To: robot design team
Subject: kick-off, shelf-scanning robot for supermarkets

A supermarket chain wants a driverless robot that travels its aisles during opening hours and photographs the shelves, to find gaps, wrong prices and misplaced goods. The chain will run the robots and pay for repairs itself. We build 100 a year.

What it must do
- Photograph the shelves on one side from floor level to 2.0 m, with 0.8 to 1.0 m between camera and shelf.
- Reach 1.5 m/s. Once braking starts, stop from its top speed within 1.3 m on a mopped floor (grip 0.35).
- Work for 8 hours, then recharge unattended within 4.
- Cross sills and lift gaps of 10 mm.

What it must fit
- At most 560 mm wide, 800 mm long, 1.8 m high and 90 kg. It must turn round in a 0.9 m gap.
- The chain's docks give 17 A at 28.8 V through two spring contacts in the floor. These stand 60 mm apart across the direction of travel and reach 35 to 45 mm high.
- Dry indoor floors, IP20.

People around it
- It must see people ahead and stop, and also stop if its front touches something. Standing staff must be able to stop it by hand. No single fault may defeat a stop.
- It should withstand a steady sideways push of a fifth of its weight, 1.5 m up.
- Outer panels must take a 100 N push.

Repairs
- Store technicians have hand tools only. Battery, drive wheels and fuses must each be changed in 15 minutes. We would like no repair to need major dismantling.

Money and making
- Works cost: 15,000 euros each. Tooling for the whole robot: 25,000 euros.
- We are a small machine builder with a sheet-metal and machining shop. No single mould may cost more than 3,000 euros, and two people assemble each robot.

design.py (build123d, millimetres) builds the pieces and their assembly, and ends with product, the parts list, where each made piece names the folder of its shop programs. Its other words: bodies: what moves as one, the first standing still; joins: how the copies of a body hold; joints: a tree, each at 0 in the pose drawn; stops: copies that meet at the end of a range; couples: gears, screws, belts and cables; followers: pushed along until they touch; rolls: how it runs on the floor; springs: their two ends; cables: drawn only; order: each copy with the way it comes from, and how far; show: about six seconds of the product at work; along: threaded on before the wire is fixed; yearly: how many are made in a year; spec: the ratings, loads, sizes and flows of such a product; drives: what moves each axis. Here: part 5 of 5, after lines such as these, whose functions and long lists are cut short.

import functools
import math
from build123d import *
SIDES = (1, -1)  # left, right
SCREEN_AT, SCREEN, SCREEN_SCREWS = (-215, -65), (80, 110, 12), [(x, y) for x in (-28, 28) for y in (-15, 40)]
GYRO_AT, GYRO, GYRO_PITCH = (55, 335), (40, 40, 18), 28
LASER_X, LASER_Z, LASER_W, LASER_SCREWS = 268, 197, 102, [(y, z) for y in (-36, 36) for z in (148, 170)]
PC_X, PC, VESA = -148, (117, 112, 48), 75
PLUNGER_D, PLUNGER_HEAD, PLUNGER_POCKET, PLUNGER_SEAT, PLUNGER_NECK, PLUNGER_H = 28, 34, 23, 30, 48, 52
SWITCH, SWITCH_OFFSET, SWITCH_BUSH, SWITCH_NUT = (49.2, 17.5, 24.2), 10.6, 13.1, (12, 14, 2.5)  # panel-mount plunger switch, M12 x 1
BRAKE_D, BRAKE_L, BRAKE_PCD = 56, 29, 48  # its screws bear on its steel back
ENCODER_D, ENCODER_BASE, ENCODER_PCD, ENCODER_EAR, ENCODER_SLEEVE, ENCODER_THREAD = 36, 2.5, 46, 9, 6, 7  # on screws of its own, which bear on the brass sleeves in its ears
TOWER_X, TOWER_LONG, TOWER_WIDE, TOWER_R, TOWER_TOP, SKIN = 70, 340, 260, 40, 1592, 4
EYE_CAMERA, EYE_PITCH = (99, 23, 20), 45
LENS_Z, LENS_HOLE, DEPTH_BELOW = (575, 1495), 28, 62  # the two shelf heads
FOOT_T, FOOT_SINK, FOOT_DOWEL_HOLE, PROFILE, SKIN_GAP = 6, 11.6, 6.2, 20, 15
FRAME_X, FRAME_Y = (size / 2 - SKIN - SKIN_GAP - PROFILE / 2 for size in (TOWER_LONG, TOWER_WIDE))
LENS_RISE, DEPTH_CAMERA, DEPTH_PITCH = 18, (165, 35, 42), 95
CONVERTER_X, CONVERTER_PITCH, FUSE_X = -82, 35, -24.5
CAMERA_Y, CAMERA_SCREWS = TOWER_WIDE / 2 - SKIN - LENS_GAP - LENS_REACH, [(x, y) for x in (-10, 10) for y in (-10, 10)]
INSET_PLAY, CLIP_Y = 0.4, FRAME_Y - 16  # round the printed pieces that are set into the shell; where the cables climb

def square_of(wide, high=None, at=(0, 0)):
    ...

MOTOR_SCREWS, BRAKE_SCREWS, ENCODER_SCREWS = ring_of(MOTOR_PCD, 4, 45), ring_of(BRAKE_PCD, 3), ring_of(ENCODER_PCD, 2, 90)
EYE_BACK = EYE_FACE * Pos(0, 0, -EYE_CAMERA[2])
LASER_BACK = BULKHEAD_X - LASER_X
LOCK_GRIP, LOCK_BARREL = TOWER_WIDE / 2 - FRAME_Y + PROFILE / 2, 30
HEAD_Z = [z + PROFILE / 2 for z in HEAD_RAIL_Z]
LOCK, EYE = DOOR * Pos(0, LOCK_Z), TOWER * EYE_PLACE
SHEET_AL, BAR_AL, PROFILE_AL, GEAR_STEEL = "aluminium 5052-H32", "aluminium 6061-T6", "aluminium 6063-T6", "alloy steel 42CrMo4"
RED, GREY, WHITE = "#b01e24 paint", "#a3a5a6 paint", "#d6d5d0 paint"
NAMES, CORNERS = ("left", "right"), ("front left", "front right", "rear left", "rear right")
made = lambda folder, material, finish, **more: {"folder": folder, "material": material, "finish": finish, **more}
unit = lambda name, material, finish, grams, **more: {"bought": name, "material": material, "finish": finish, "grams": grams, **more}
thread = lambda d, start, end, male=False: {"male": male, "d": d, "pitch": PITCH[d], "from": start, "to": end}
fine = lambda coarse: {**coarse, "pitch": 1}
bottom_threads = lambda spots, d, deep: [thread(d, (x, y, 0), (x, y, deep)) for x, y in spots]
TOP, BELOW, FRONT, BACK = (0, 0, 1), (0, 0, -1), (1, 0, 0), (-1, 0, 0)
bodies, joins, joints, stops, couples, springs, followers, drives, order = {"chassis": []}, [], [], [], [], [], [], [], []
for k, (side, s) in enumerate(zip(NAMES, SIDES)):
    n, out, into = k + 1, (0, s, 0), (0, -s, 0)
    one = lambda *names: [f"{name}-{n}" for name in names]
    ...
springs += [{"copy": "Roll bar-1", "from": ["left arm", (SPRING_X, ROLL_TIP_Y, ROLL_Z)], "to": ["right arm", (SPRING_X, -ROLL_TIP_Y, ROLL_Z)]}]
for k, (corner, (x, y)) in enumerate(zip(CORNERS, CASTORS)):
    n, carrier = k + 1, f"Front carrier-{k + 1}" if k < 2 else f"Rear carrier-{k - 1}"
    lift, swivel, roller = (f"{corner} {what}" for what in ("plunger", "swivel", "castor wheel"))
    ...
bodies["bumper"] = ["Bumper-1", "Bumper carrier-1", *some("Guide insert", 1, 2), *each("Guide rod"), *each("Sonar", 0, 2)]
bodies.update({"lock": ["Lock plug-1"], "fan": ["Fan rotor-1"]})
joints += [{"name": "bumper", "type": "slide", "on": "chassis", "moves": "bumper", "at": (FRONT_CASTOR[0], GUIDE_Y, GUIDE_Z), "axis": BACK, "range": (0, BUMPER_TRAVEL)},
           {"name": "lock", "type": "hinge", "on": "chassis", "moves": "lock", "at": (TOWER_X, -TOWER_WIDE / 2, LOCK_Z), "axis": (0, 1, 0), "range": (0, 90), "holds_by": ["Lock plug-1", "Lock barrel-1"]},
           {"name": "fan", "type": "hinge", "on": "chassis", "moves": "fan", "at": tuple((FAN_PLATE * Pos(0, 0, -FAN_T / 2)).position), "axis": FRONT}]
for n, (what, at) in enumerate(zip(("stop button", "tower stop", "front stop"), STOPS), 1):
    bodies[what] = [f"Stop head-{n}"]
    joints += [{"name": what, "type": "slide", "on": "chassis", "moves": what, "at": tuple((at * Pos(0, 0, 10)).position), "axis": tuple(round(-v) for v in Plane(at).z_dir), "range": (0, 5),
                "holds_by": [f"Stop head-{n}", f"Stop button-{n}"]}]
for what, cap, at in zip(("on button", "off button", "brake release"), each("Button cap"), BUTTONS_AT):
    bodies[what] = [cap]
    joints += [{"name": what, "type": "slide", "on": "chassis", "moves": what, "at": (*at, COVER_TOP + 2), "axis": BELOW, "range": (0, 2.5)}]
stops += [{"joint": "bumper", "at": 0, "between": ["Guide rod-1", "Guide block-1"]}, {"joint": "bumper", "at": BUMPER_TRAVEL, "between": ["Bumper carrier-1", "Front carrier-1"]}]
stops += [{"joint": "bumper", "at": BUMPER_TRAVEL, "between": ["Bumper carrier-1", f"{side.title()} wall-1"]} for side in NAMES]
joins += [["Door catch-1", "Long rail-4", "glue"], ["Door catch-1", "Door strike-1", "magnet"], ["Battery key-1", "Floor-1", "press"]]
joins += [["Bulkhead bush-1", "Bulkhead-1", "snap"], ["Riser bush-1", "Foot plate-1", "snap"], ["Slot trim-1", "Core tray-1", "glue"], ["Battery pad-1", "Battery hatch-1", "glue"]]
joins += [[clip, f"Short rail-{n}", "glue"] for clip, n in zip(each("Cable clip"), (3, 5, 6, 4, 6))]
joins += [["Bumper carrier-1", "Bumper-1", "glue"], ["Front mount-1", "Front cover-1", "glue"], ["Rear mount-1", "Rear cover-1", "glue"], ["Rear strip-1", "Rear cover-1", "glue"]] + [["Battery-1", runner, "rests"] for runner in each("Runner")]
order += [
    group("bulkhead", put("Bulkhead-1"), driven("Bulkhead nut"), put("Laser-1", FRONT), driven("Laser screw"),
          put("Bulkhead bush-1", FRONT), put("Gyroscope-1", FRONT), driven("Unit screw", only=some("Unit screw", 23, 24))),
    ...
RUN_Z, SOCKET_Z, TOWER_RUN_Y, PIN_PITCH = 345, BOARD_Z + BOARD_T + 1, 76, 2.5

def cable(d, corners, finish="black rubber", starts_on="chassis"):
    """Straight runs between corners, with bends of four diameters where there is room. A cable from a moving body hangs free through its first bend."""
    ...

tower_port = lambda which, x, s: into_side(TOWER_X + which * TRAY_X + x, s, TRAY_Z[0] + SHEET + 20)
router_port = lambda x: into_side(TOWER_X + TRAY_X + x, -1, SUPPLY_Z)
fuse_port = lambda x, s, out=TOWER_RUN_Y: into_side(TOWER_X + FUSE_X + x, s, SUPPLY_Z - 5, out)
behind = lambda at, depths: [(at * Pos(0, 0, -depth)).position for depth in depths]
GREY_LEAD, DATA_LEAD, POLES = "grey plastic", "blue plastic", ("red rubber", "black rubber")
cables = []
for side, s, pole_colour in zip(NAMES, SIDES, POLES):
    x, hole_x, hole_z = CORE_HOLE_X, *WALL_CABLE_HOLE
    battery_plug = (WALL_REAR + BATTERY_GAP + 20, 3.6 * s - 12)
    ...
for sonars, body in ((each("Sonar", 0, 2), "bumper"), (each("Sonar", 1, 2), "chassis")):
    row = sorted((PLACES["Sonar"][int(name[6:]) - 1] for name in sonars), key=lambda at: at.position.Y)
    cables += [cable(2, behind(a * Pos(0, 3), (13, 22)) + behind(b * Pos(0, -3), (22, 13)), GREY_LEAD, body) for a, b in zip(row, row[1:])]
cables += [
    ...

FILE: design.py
    cable(4, fuse_port(0, -1)[::-1] + tower_port(-1, 35, -1)), cable(4, fuse_port(10, -1)[::-1] + tower_port(1, -35, -1)),
    cable(5, router_port(0)[::-1] + tower_port(-1, 12, -1), DATA_LEAD), cable(5, router_port(20)[::-1] + tower_port(1, 12, -1), DATA_LEAD)]
colour_lead = lambda z: [(TOWER_X, CAMERA_Y - y, z) for y in (14, 40)]
depth_lead = lambda z: [(TOWER_X, FRAME_Y - y, z - PROFILE - DEPTH_CAMERA[2] / 2) for y in (9, 30)]
down_the_post = lambda k, top: [(TOWER_X + FRAME_X - 14 - 5 * k, CLIP_Y, z) for z in (top, 620)]
cables += [cable(4, colour_lead(LENS_Z[0]) + [(10, 28, 540), (-4, TOWER_RUN_Y, 525)] + tower_port(-1, -12, 1)), cable(4, depth_lead(HEAD_Z[0]) + tower_port(-1, 12, 1)),
           cable(4, colour_lead(LENS_Z[1]) + down_the_post(0, 1400) + [(180, TOWER_RUN_Y, 540)] + tower_port(1, 35, 1)),
           cable(4, depth_lead(HEAD_Z[1]) + down_the_post(1, 1360) + [(165, TOWER_RUN_Y, 540)] + tower_port(1, 12, 1)),
           cable(4, behind(EYE * EYE_BACK, (0, 60)) + down_the_post(2, 1060) + [(150, TOWER_RUN_Y, 530)] + tower_port(1, -12, 1))]

product = {
    "name": "Shelf-scanning inventory robot",
    "yearly": 100,
    "pieces": {
        "Floor": made("floor", SHEET_AL, "black paint"),
        "Left wall": made("left_wall", SHEET_AL, "black paint"),
        "Right wall": made("right_wall", SHEET_AL, "black paint"),
        "Bulkhead": made("bulkhead", SHEET_AL, "black paint"),
        "Core tray": made("core_tray", SHEET_AL, "black paint"),
        "Slot plate": made("slot_plate", SHEET_AL, "black paint"),
        "Top plate": made("top_plate", SHEET_AL, GREY),
        "Battery hatch": made("battery_hatch", "mild steel S235", "black paint"),
        "Floor nut": {"bought": "CLINCH M5"},
        "Floor screw": {"bought": "ISO7380 M5x10"},
        "Wall nut": {"bought": "CLINCH M5"},
        "Top nut": {"bought": "CLINCH M5"},
        "Top screw": {"bought": "ISO7380 M5x10"},
        "Hatch nut": {"bought": "CLINCH M5"},
        "Hatch screw": {"bought": "ISO7380 M5x8"},
        "Bulkhead nut": {"bought": "CLINCH M5"},
        "Bulkhead screw": {"bought": "ISO7380 M5x10"},
        "Tab screw": {"bought": "ISO7380 M5x10"},
        "Bulkhead bush": unit("snap-in cable bush for a 50 mm hole, 3 mm panel, nylon", "PA6", "black plastic", 2.5, flexible=True),
        "Gyroscope": unit("rate gyroscope module 40 x 40 x 18, USB, 5 V 0.5 W", "aluminium", "aluminium", 45, threads=bottom_threads([(0, s * GYRO_PITCH / 2) for s in SIDES], 4, 8)),
        "Slot trim": unit("self-adhesive rubber edge trim for 3 mm sheet, 195 long", "rubber", "black rubber", 1.5),
        "Core nut": {"bought": "CLINCH M5"},
        "Core screw": {"bought": "ISO7380 M5x10"},
        "Runner": made("runner", "acetal (POM)", "black plastic"),
        "Runner screw": {"bought": "ISO10642 M4x12"},
        "Battery pad": unit("self-adhesive foam pad 120 x 40 x 6", "foam", "black rubber", 4),
        "Battery stop": made("battery_stop", "mild steel S235", "black paint"),
        "Battery stop screw": {"bought": "ISO7380 M4x8"},
        "Battery": unit("LiFePO4 battery pack 25.6 V 60 Ah with protection board, thermistor, RS-485 gauge and 60 A fuse, keyed case", "ABS", "dark grey plastic", 19000),
        "Battery key": {"bought": "ISO2338 6x20"},
        "Insulator": made("insulator", "PA12", "black plastic"),
        "Contact": made("contact", "copper", "nickel"),
        "Contact screw": {"bought": "ISO10642 M4x20"},
        "Contact washer": unit("large or penny washer ISO7093 M4, 12 x 1, zinc steel", "zinc steel", "zinc steel", 0.8),
        "Contact nut": {"bought": "ISO10511 M4"},
        "Terminal screw": {"bought": "ISO10642 M4x20"},
        "Terminal sleeve": unit("round spacer M4 x 10, bore 4.3, outside 8, nickel-plated brass", "brass", "nickel", 3),
        "Cable lug": unit("crimp ring terminal M4, yellow, 4-6 mm2", "copper, tinned", "tin", 1.7),
        "Lug washer": {"bought": "ISO7089 M4"},
        "Lock washer": unit("spring lock washer M4, DIN 127 B, 4.1 x 7.6 x 0.9", "zinc steel", "zinc steel", 0.2),
        "Terminal nut": {"bought": "ISO4032 M4"},
        "Standoff": {"bought": "STANDOFF M3x10"},
        "Board screw": {"bought": "ISO7380 M3x6"},
        "Power board": made("power_board", "FR4", "green"),
        "Drive board": made("drive_board", "FR4", "green"),
        "Base computer": unit("embedded computer 112 x 117 x 48, 12 to 30 V 30 W, 2 Ethernet ports, RS-485, loudspeaker output, all sockets at the back, VESA 75", "aluminium", "dark grey paint", 700,
                              threads=bottom_threads(square_of(VESA), 4, 8)),
        "Computer": unit("small computer 117 x 112 x 48, 12 to 30 V 30 W, Ethernet, USB 3, VESA 75", "aluminium", "dark grey paint", 700, threads=bottom_threads(square_of(VESA), 4, 8)),
        "Unit screw": {"bought": "ISO7380 M4x8"},
        "Laser": unit("safety laser scanner 270 degrees, 15 m, fields switched by two encoder inputs, 24 V 8 W", "aluminium", "black plastic", 1200, threads=[thread(5, (LASER_BACK, y, z - LASER_Z), (LASER_BACK + 11, y, z - LASER_Z)) for y, z in LASER_SCREWS]),
        "Laser screw": {"bought": "ISO7380 M5x12"},
        "Cable bush": unit("snap-in cable bush for a 20 mm hole, 3 mm panel, nylon", "PA6", "black plastic", 1, flexible=True),
        "Window trim": unit("self-adhesive rubber edge trim for 3 mm sheet, 300 long", "rubber", "black rubber", 3),
        "Cover post": made("cover_post", "free-cutting steel 11SMnPb30", "zinc steel"),
        "Post screw": {"bought": "ISO7380 M6x16"},
        "Front carrier": made("front_carrier", BAR_AL, "black anodised aluminium"),
        "Rear carrier": made("rear_carrier", BAR_AL, "black anodised aluminium"),
        "Carrier screw": {"bought": "ISO7380 M6x16"},
        "Carrier cap": made("carrier_cap", SHEET_AL, "black paint"),
        "Cap screw": {"bought": "ISO7380 M5x12"},
        "Plunger": made("plunger", "stainless steel 303", "stainless steel", threads=[thread(12, (0, 0, 0), (0, 0, PLUNGER_SEAT))]),
        "Castor spring": made("castor_spring", "spring steel", "blackened steel"),
        "Castor head": unit("swivel castor 75 x 25, stem M12 x 25, 60 kg", "zinc steel", "zinc steel", 69, threads=[thread(12, (0, 0, 0), (0, 0, 25), True)]),
        "Castor fork": unit("swivel castor 75 x 25, stem M12 x 25, 60 kg", "zinc steel", "zinc steel", 118),
        "Castor wheel": unit("swivel castor 75 x 25, stem M12 x 25, 60 kg", "rubber", "grey", 101),
        "Gear case": made("gear_case", BAR_AL, "aluminium"),
        "Gear lid": made("gear_lid", BAR_AL, "aluminium"),
        "Case screw": {"bought": "ISO4762 M4x25"},
        "Case dowel": {"bought": "ISO2338 4x16"},
        "Pivot bush": unit("flanged plain bush 16 x 18 x 17, flange 24, plastic", "filled pa6 with solid lubricant", "dark grey plastic", 1.6),
        "Wheel shaft": made("wheel_shaft", GEAR_STEEL, "steel"),
        "Output gear": made("output_gear", GEAR_STEEL, "steel"),
        "Gear key": unit("parallel key DIN 6885 A 6 x 6 x 14", "steel C45", "steel", 3.6),
        "Wheel key": unit("parallel key DIN 6885 A 5 x 5 x 32", "steel C45", "steel", 6.1),
        "Lay shaft": made("lay_shaft", GEAR_STEEL, "steel"),
        "Lay gear": made("lay_gear", GEAR_STEEL, "steel"),
        "Motor shaft": made("motor_shaft", GEAR_STEEL, "steel"),
        "Brake key": unit("parallel key DIN 6885 A 2 x 2 x 8", "steel C45", "steel", 0.2),
        "Wheel bearing outer": {"bought": "BEARING 6004"},
        "Wheel bearing inner": {"bought": "BEARING 6004"},
        "Lid bearing outer": {"bought": "BEARING 6002"},
        "Lid bearing inner": {"bought": "BEARING 6002"},
        "Motor bearing outer": {"bought": "BEARING 6001"},
        "Motor bearing inner": {"bought": "BEARING 6001"},
        "Small bearing outer": {"bought": "BEARING 6000"},
        "Small bearing inner": {"bought": "BEARING 6000"},
        "Wave washer": unit("wave spring washer for bearing 6000, 25.6 x 21.4 x 0.3, 40 N", "spring steel", "bright steel", 0.37, flexible=True),
        "Shaft seal": unit("rotary shaft seal 20 x 35 x 7, type A, nbr", "rubber", "black rubber", 10),
        "Rotor hub": made("rotor_hub", "free-cutting steel 11SMnPb30", "steel"),
        "Motor housing": made("motor_housing", BAR_AL, "black anodised aluminium"),
        "End shield": made("end_shield", "steel C45", "steel"),
        "Stator": unit("frameless brushless motor 60 x 10, 24 V winding, 0.5 N m, 11 A, 4000 rpm, Hall sensors", "laminated silicon steel, copper", "copper", 140),
        "Rotor": unit("frameless brushless motor 60 x 10, 24 V winding, 0.5 N m, 11 A, 4000 rpm, Hall sensors", "steel ring with neodymium magnets", "nickel", 54),
        "Motor screw": {"bought": "ISO4762 M4x55"},
        "Brake": unit("spring-applied brake 1 N m, 24 V 9 W, bore 8, 56 x 29, back tapped for an encoder", "mild steel S235", "zinc steel", 305,
                      threads=[thread(3, (x, y, -BRAKE_L), (x, y, ENCODER_THREAD - BRAKE_L)) for x, y in ENCODER_SCREWS]),
        "Brake disc": unit("spring-applied brake 1 N m, 24 V 9 W, bore 8, 56 x 29, back tapped for an encoder", "steel hub, aluminium disc with linings", "black linings", 25),
        "Encoder": unit("optical kit encoder 512 lines, 5 V, bore 8, ears with brass sleeves", "PC", "black plastic", 16),
        "Encoder disc": unit("optical kit encoder 512 lines, 5 V, bore 8, ears with brass sleeves", "aluminium", "aluminium", 3),
        "Encoder sleeve": unit("optical kit encoder 512 lines, 5 V, bore 8, ears with brass sleeves", "brass", "brass", 0.4),
        "Encoder screw": {"bought": "ISO4762 M3x8"},
        "Brake screw": {"bought": "ISO4762 M3x40"},
        "Wheel hub": made("wheel_hub", BAR_AL, "aluminium"),
        "Tyre": unit("foam-filled non-marking tyre 200 x 50, for a 100 mm split rim", "rubber", "#55585c rubber", 900),
        "Rim ring": made("rim_ring", SHEET_AL, "aluminium"),
        "Rim screw": {"bought": "ISO7380 M5x16"},
        "Hub ring": unit("support ring DIN 988 S 17 x 24 x 1.5, hardened", "spring steel", "blackened steel", 2.7),
        "Hub washer": made("hub_washer", "free-cutting steel 11SMnPb30", "zinc steel"),
        "Hub screw": {"bought": "ISO4762 M6x20"},
        "Lead sleeve": unit("rubber cable sleeve, bore 10, 9 long, for a 12 mm hole", "rubber", "black rubber", 0.5),
        "Stop pin": unit("shoulder screw 8 x 25, M6, ISO 7379", "alloy steel 12.9", "blackened steel", 17, threads=[thread(6, (0, 0, 0), (0, 0, -11), True)]),
        "Stop sleeve": unit("rubber sleeve 8 x 16 x 25, 80 Shore A", "rubber", "black rubber", 4.5),
        "Spring seat": made("spring_seat", BAR_AL, "aluminium"),
        "Seat screw": {"bought": "ISO4762 M5x45"},
        "Spring cap": made("spring_cap", BAR_AL, "aluminium"),
        "Jack screw": {"bought": "ISO4017 M6x50"},
        "Jack nut": {"bought": "ISO4032 M6"},
        "Wheel spring": made("wheel_spring", "spring steel", "blackened steel"),
        "Spring bracket": made("spring_bracket", "mild steel S235", "black paint"),
        "Bracket screw": {"bought": "ISO7380 M5x10"},
        "Roll bar": made("roll_bar", GEAR_STEEL, "blackened steel"),
        "Roll bush": unit("rubber bush, bore 12, 12 long, for an 18 mm hole, 80 Shore A", "rubber", "black rubber", 2.2),
        "Roll guide": made("roll_guide", "acetal (POM)", "black plastic"),
        "Roll screw": unit("socket button screw M5 x 25 with captive washer 15 x 1.2", "zinc steel", "zinc steel", 5.5, threads=[thread(5, (0, 0, 0), (0, 0, -23.8), True)]),
        "Roll nut": {"bought": "CLINCH M5"},
        "Stop fork": made("stop_fork", "mild steel S235", "black paint"),
        "Fork screw": {"bought": "ISO7380 M5x10"},
        "Pivot shaft": made("pivot_shaft", "steel C45", "steel"),
        "Pivot boss": made("pivot_boss", BAR_AL, "aluminium"),
        "Boss screw": {"bought": "ISO7380 M5x16"},
        "Shaft collar": unit("shaft collar DIN 705 A 16", "zinc steel", "zinc steel", 36, threads=[thread(6, (14, 0, 6), (8, 0, 6))]),
        "Collar screw": {"bought": "ISO4026 M6x8"},
        "Bumper": made("bumper", "ABS", RED),
        "Bumper carrier": made("bumper_carrier", "PA12", "black plastic"),
        "Guide insert": {"bought": "INSERT M6x12"},
        "Guide rod": unit("shoulder screw 8 x 90, M6, ISO 7379", "alloy steel 12.9", "blackened steel", 43, threads=[thread(6, (0, 0, 0), (0, 0, -11), True)]),
        "Guide block": made("guide_block", "acetal (POM)", "black plastic"),
        "Guide screw": unit("socket button screw M5 x 35 with captive washer 15 x 1.2", "zinc steel", "zinc steel", 7, threads=[thread(5, (0, 0, 0), (0, 0, -33.8), True)]),
        "Bumper spring": made("bumper_spring", "spring steel", "blackened steel"),
        "Bumper switch": unit("panel-mount plunger microswitch M12 x 1, 5.5 mm overtravel, 15 A 250 V", "pbt", "black plastic", 42, threads=[fine(thread(12, (0, 0, 0), (0, 0, SWITCH_BUSH), True))]),
        "Switch plunger": unit("panel-mount plunger microswitch M12 x 1, 5.5 mm overtravel, 15 A 250 V", "stainless steel 304", "stainless steel", 6),
        "Switch nut": unit("panel nut M12 x 1", "brass", "nickel", 1.2, threads=[fine(thread(12, (0, 0, 0), (0, 0, SWITCH_NUT[2])))]),
        "Sonar": unit("ultrasonic sensor 40 kHz, 12 V, RS-485, square snap-in face", "ABS", "black plastic", 6),
        "Front cover": made("front_cover", "ABS", RED),
        "Front mount": made("front_mount", "PA12", "black plastic"),
        "Mount screw": {"bought": "ISO7380 M5x16"},
        "Rear cover": made("rear_cover", "ABS", RED),
        "Rear mount": made("rear_mount", "PA12", "black plastic"),
        "Rear strip": unit("safety edge 25 x 25, 360 long, self-adhesive, two contact layers with four wires, 5 mm of give after it trips", "rubber", "black rubber", 160),
        "Left cover": made("left_cover", "ABS", GREY),
        "Right cover": made("right_cover", "ABS", GREY),
        "Left corner": made("left_corner", "PA12", GREY),
        "Right corner": made("right_corner", "PA12", GREY),
        "Magnet cup": made("magnet_cup", "PA12", "black plastic"),
        "Magnet": {"bought": "MAGNET 16x5"},
        "Light board": made("light_board", "FR4", "green"),
        "Light ring": made("light_ring", "acrylic", "#1e78ff plastic"),
        "Light disc": made("light_disc", "acrylic", "#24262e plastic"),
        "Light screw": {"bought": "ISO7380 M3x10"},
        "Light nut": {"bought": "ISO10511 M3"},
        "Deck": made("deck", BAR_AL, "#e6e4e0 paint"),
        "Deck nut": {"bought": "CLINCH M6"},
        "Deck screw": {"bought": "ISO4762 M6x20"},
        "Deck dowel": {"bought": "ISO2338 6x20"},
        "Guard": made("guard", "PETG", "clear"),
        "Collar": made("collar", "ABS", "#c8281e paint"),
        "Screw block": made("screw_block", "PA12", "light grey plastic"),
        "Block screw": {"bought": "TAPPING 4.2x13"},
        "Screen": unit("panel display 3.5 inch, USB, 5 V 2 W", "ABS", "black plastic", 130, threads=bottom_threads(SCREEN_SCREWS, 4, 8)),
        "Screen screw": {"bought": "ISO7380 M4x10"},
        "Speaker": unit("full-range loudspeaker 52 x 52, 8 ohm, 5 W", "zinc steel", "black paint", 70),
        "Speaker screw": {"bought": "ISO7380 M3x6"},
        "Pedestal": made("pedestal", "PA12", "yellow plastic"),
        "Pedestal screw": {"bought": "TAPPING 4.2x13"},
        "Stop button": unit("emergency stop button 22 mm, 40 mm head, twist release, 2 NC", "pa6", "black plastic", 14, threads=[thread(22, (0, 0, -13), (0, 0, -0.5), True)]),
        "Stop head": unit("emergency stop button 22 mm, 40 mm head, twist release, 2 NC", "pa6", "red plastic", 14),
        "Stop nut": unit("emergency stop button 22 mm, 40 mm head, twist release, 2 NC", "pa6", "grey plastic", 4, threads=[thread(22, (0, 0, -8), (0, 0, -2))]),
        "Stop contacts": unit("emergency stop button 22 mm, 40 mm head, twist release, 2 NC", "pa6", "grey plastic", 28),
        "Button": unit("panel push button 19 mm, momentary changeover, flush, 5 A", "stainless steel 304", "stainless steel", 21.6, threads=[thread(19, (0, 0, 0), (0, 0, -16), True)]),
        "Button cap": unit("panel push button 19 mm, momentary changeover, flush, 5 A", "stainless steel 304", "stainless steel", 3.6),
        "Button nut": unit("panel push button 19 mm, momentary changeover, flush, 5 A", "nickel brass", "nickel", 4.2, threads=[thread(19, (0, 0, -2), (0, 0, -5))]),
        "Foot plate": made("foot_plate", SHEET_AL, "aluminium"),
        "Foot screw": {"bought": "ISO4762 M6x20"},
        "Post": made("post", PROFILE_AL, "aluminium"),
        "Heel screw": {"bought": "ISO10642 M5x20"},
        "Long rail": made("long_rail", PROFILE_AL, "aluminium"),
        "Head rail": made("head_rail", PROFILE_AL, "aluminium"),
        "Short rail": made("short_rail", PROFILE_AL, "aluminium"),
        "Rail screw": unit("socket button screw M5 x 35 with captive washer 15 x 1.2", "zinc steel", "zinc steel", 7, threads=[thread(5, (0, 0, 0), (0, 0, -33.8), True)]),
        "Riser bush": unit("snap-in cable bush for a 50 mm hole, 6 mm panel, nylon", "PA6", "black plastic", 3, flexible=True),
        "Cable clip": unit("self-adhesive cable clip 18 x 10 x 16, nylon", "PA6", "black plastic", 1.3),
        "Tray": made("tray", SHEET_AL, "aluminium"),
        "Slot nut": unit("slot nut M5 for 6 mm slot", "zinc steel", "zinc steel", 2, threads=[thread(5, (0, 0, -0.6), (0, 0, -5.3))]),
        "Tray screw": {"bought": "ISO7380 M5x8"},
        "Converter": unit("DC converter 24 V to 12 V, 120 W", "aluminium", "aluminium", 380, threads=bottom_threads(square_of(CONVERTER_PITCH, VESA), 4, 8)),
        "Fuse block": unit("blade fuse block, 6 ways, 32 V", "pa6", "black plastic", 90, threads=bottom_threads([(0, s * VESA / 2) for s in SIDES], 4, 8)),
        "Router": unit("wireless router with 5-port Ethernet switch, 12 V 8 W", "aluminium", "dark grey paint", 350, threads=bottom_threads(square_of(VESA), 4, 8)),
        "Head plate": made("head_plate", SHEET_AL, "aluminium"),
        "Colour camera": unit("colour camera 20 MP, 1/1.8 inch sensor upright, USB 3, with 4 mm C-mount lens, 5 V 3 W", "aluminium", "black paint", 190, threads=bottom_threads(CAMERA_SCREWS, 3, 6)),
        "Camera screw": {"bought": "ISO7380 M3x8"},
        "Depth camera": unit("colour and depth camera, USB, 5 V 2.5 W", "ABS", "black plastic", 300, threads=[thread(4, (s * DEPTH_PITCH / 2, 0, 0), (s * DEPTH_PITCH / 2, 0, -9)) for s in SIDES]),
        "Head screw": {"bought": "ISO7380 M4x30"},
        "Fan plate": made("fan_plate", SHEET_AL, "aluminium"),
        "Fan frame": unit("axial fan 80 x 80 x 25, 12 V 2 W", "pbt", "black plastic", 44),
        "Fan rotor": unit("axial fan 80 x 80 x 25, 12 V 2 W", "pbt", "dark grey plastic", 30),
        "Fan screw": {"bought": "ISO7380 M4x30"},
        "Fan nut": {"bought": "CLINCH M4"},
        "Shell": made("shell", "ABS", WHITE),
        "Cap": made("cap", "ABS", WHITE),
        "Shell pad": made("shell_pad", "ABS", "white plastic"),
        "Shell guide": made("shell_guide", "ABS", "white plastic"),
        "Pad screw": unit("socket button screw M5 x 25 with captive washer 15 x 1.2", "zinc steel", "zinc steel", 5.5, threads=[thread(5, (0, 0, 0), (0, 0, -23.8), True)]),
        "Shell nut": unit("slot nut M5 for 6 mm slot, with spring ball", "zinc steel", "zinc steel", 2, threads=[thread(5, (0, 0, -0.6), (0, 0, -5.3))]),
        "Bezel": made("bezel", "PA12", "#d0453c paint"),
        "Window": made("window", "acrylic", "clear"),
        "Eye housing": made("eye_housing", "PA12", "black plastic"),
        "Eye camera": unit("stereo depth camera 99 x 23 x 20, USB 3, 5 V 2 W", "aluminium", "black paint", 72, threads=bottom_threads([(s * EYE_PITCH / 2, 0) for s in SIDES], 3, 6)),
        "Eye screw": {"bought": "ISO7380 M3x8"},
        "Door": made("door", "ABS", WHITE),
        "Door rib": made("door_rib", "ABS", "white plastic"),
        "Door pin": {"bought": "ISO2338 6x20"},
        "Door catch": unit("magnet catch 40 x 16 x 14, self-adhesive, 2 kg", "ferrite magnet between mild steel poles", "white plastic", 14),
        "Door strike": unit("self-adhesive steel strike plate 40 x 16 x 1", "mild steel S235", "zinc steel", 5),
        "Lock barrel": unit("cam lock 19 x 30, raised head, cam 40", "zinc die-cast", "chrome", 30, threads=[thread(19, (0, 0, 0), (0, 0, -LOCK_BARREL), True)]),
        "Lock plug": unit("cam lock 19 x 30, raised head, cam 40", "brass", "brass", 35),
        "Lock nut": unit("panel nut M19 x 1", "brass", "nickel", 4, threads=[thread(19, (0, 0, 0), (0, 0, 3))]),
    },
    "bodies": bodies, "joins": joins, "joints": joints, "stops": stops, "couples": couples, "followers": followers, "springs": springs, "drives": drives, "cables": cables, "order": order,
    "rolls": {"along": FRONT, "wheels": [["left wheel", "Tyre-1"], ["right wheel", "Tyre-2"]] + [[f"{corner} castor wheel", f"Castor wheel-{n}"] for n, corner in enumerate(CORNERS, 1)]},
    "show": [{"move": {"on button": 2.5}, "seconds": 0.2}, {"light": True, "move": {"on button": 0}, "seconds": 0.3}, {"move": {"roll": -300, "fan": 1800}, "seconds": 1.5},
             {"move": {"roll": -220, "fan": 2880, **{f"{corner} swivel": 180 for corner in CORNERS}}, "seconds": 1},
             {"move": {"roll": 900, "fan": 7200}, "seconds": 3.5, "steady": True}],
    "spec": {"grams": 80000, "volts": 25.6, "watts": 160, "run_hours": 8, "ip": 20},  # estimated: 60 kg for the base, 20 for the tower
}
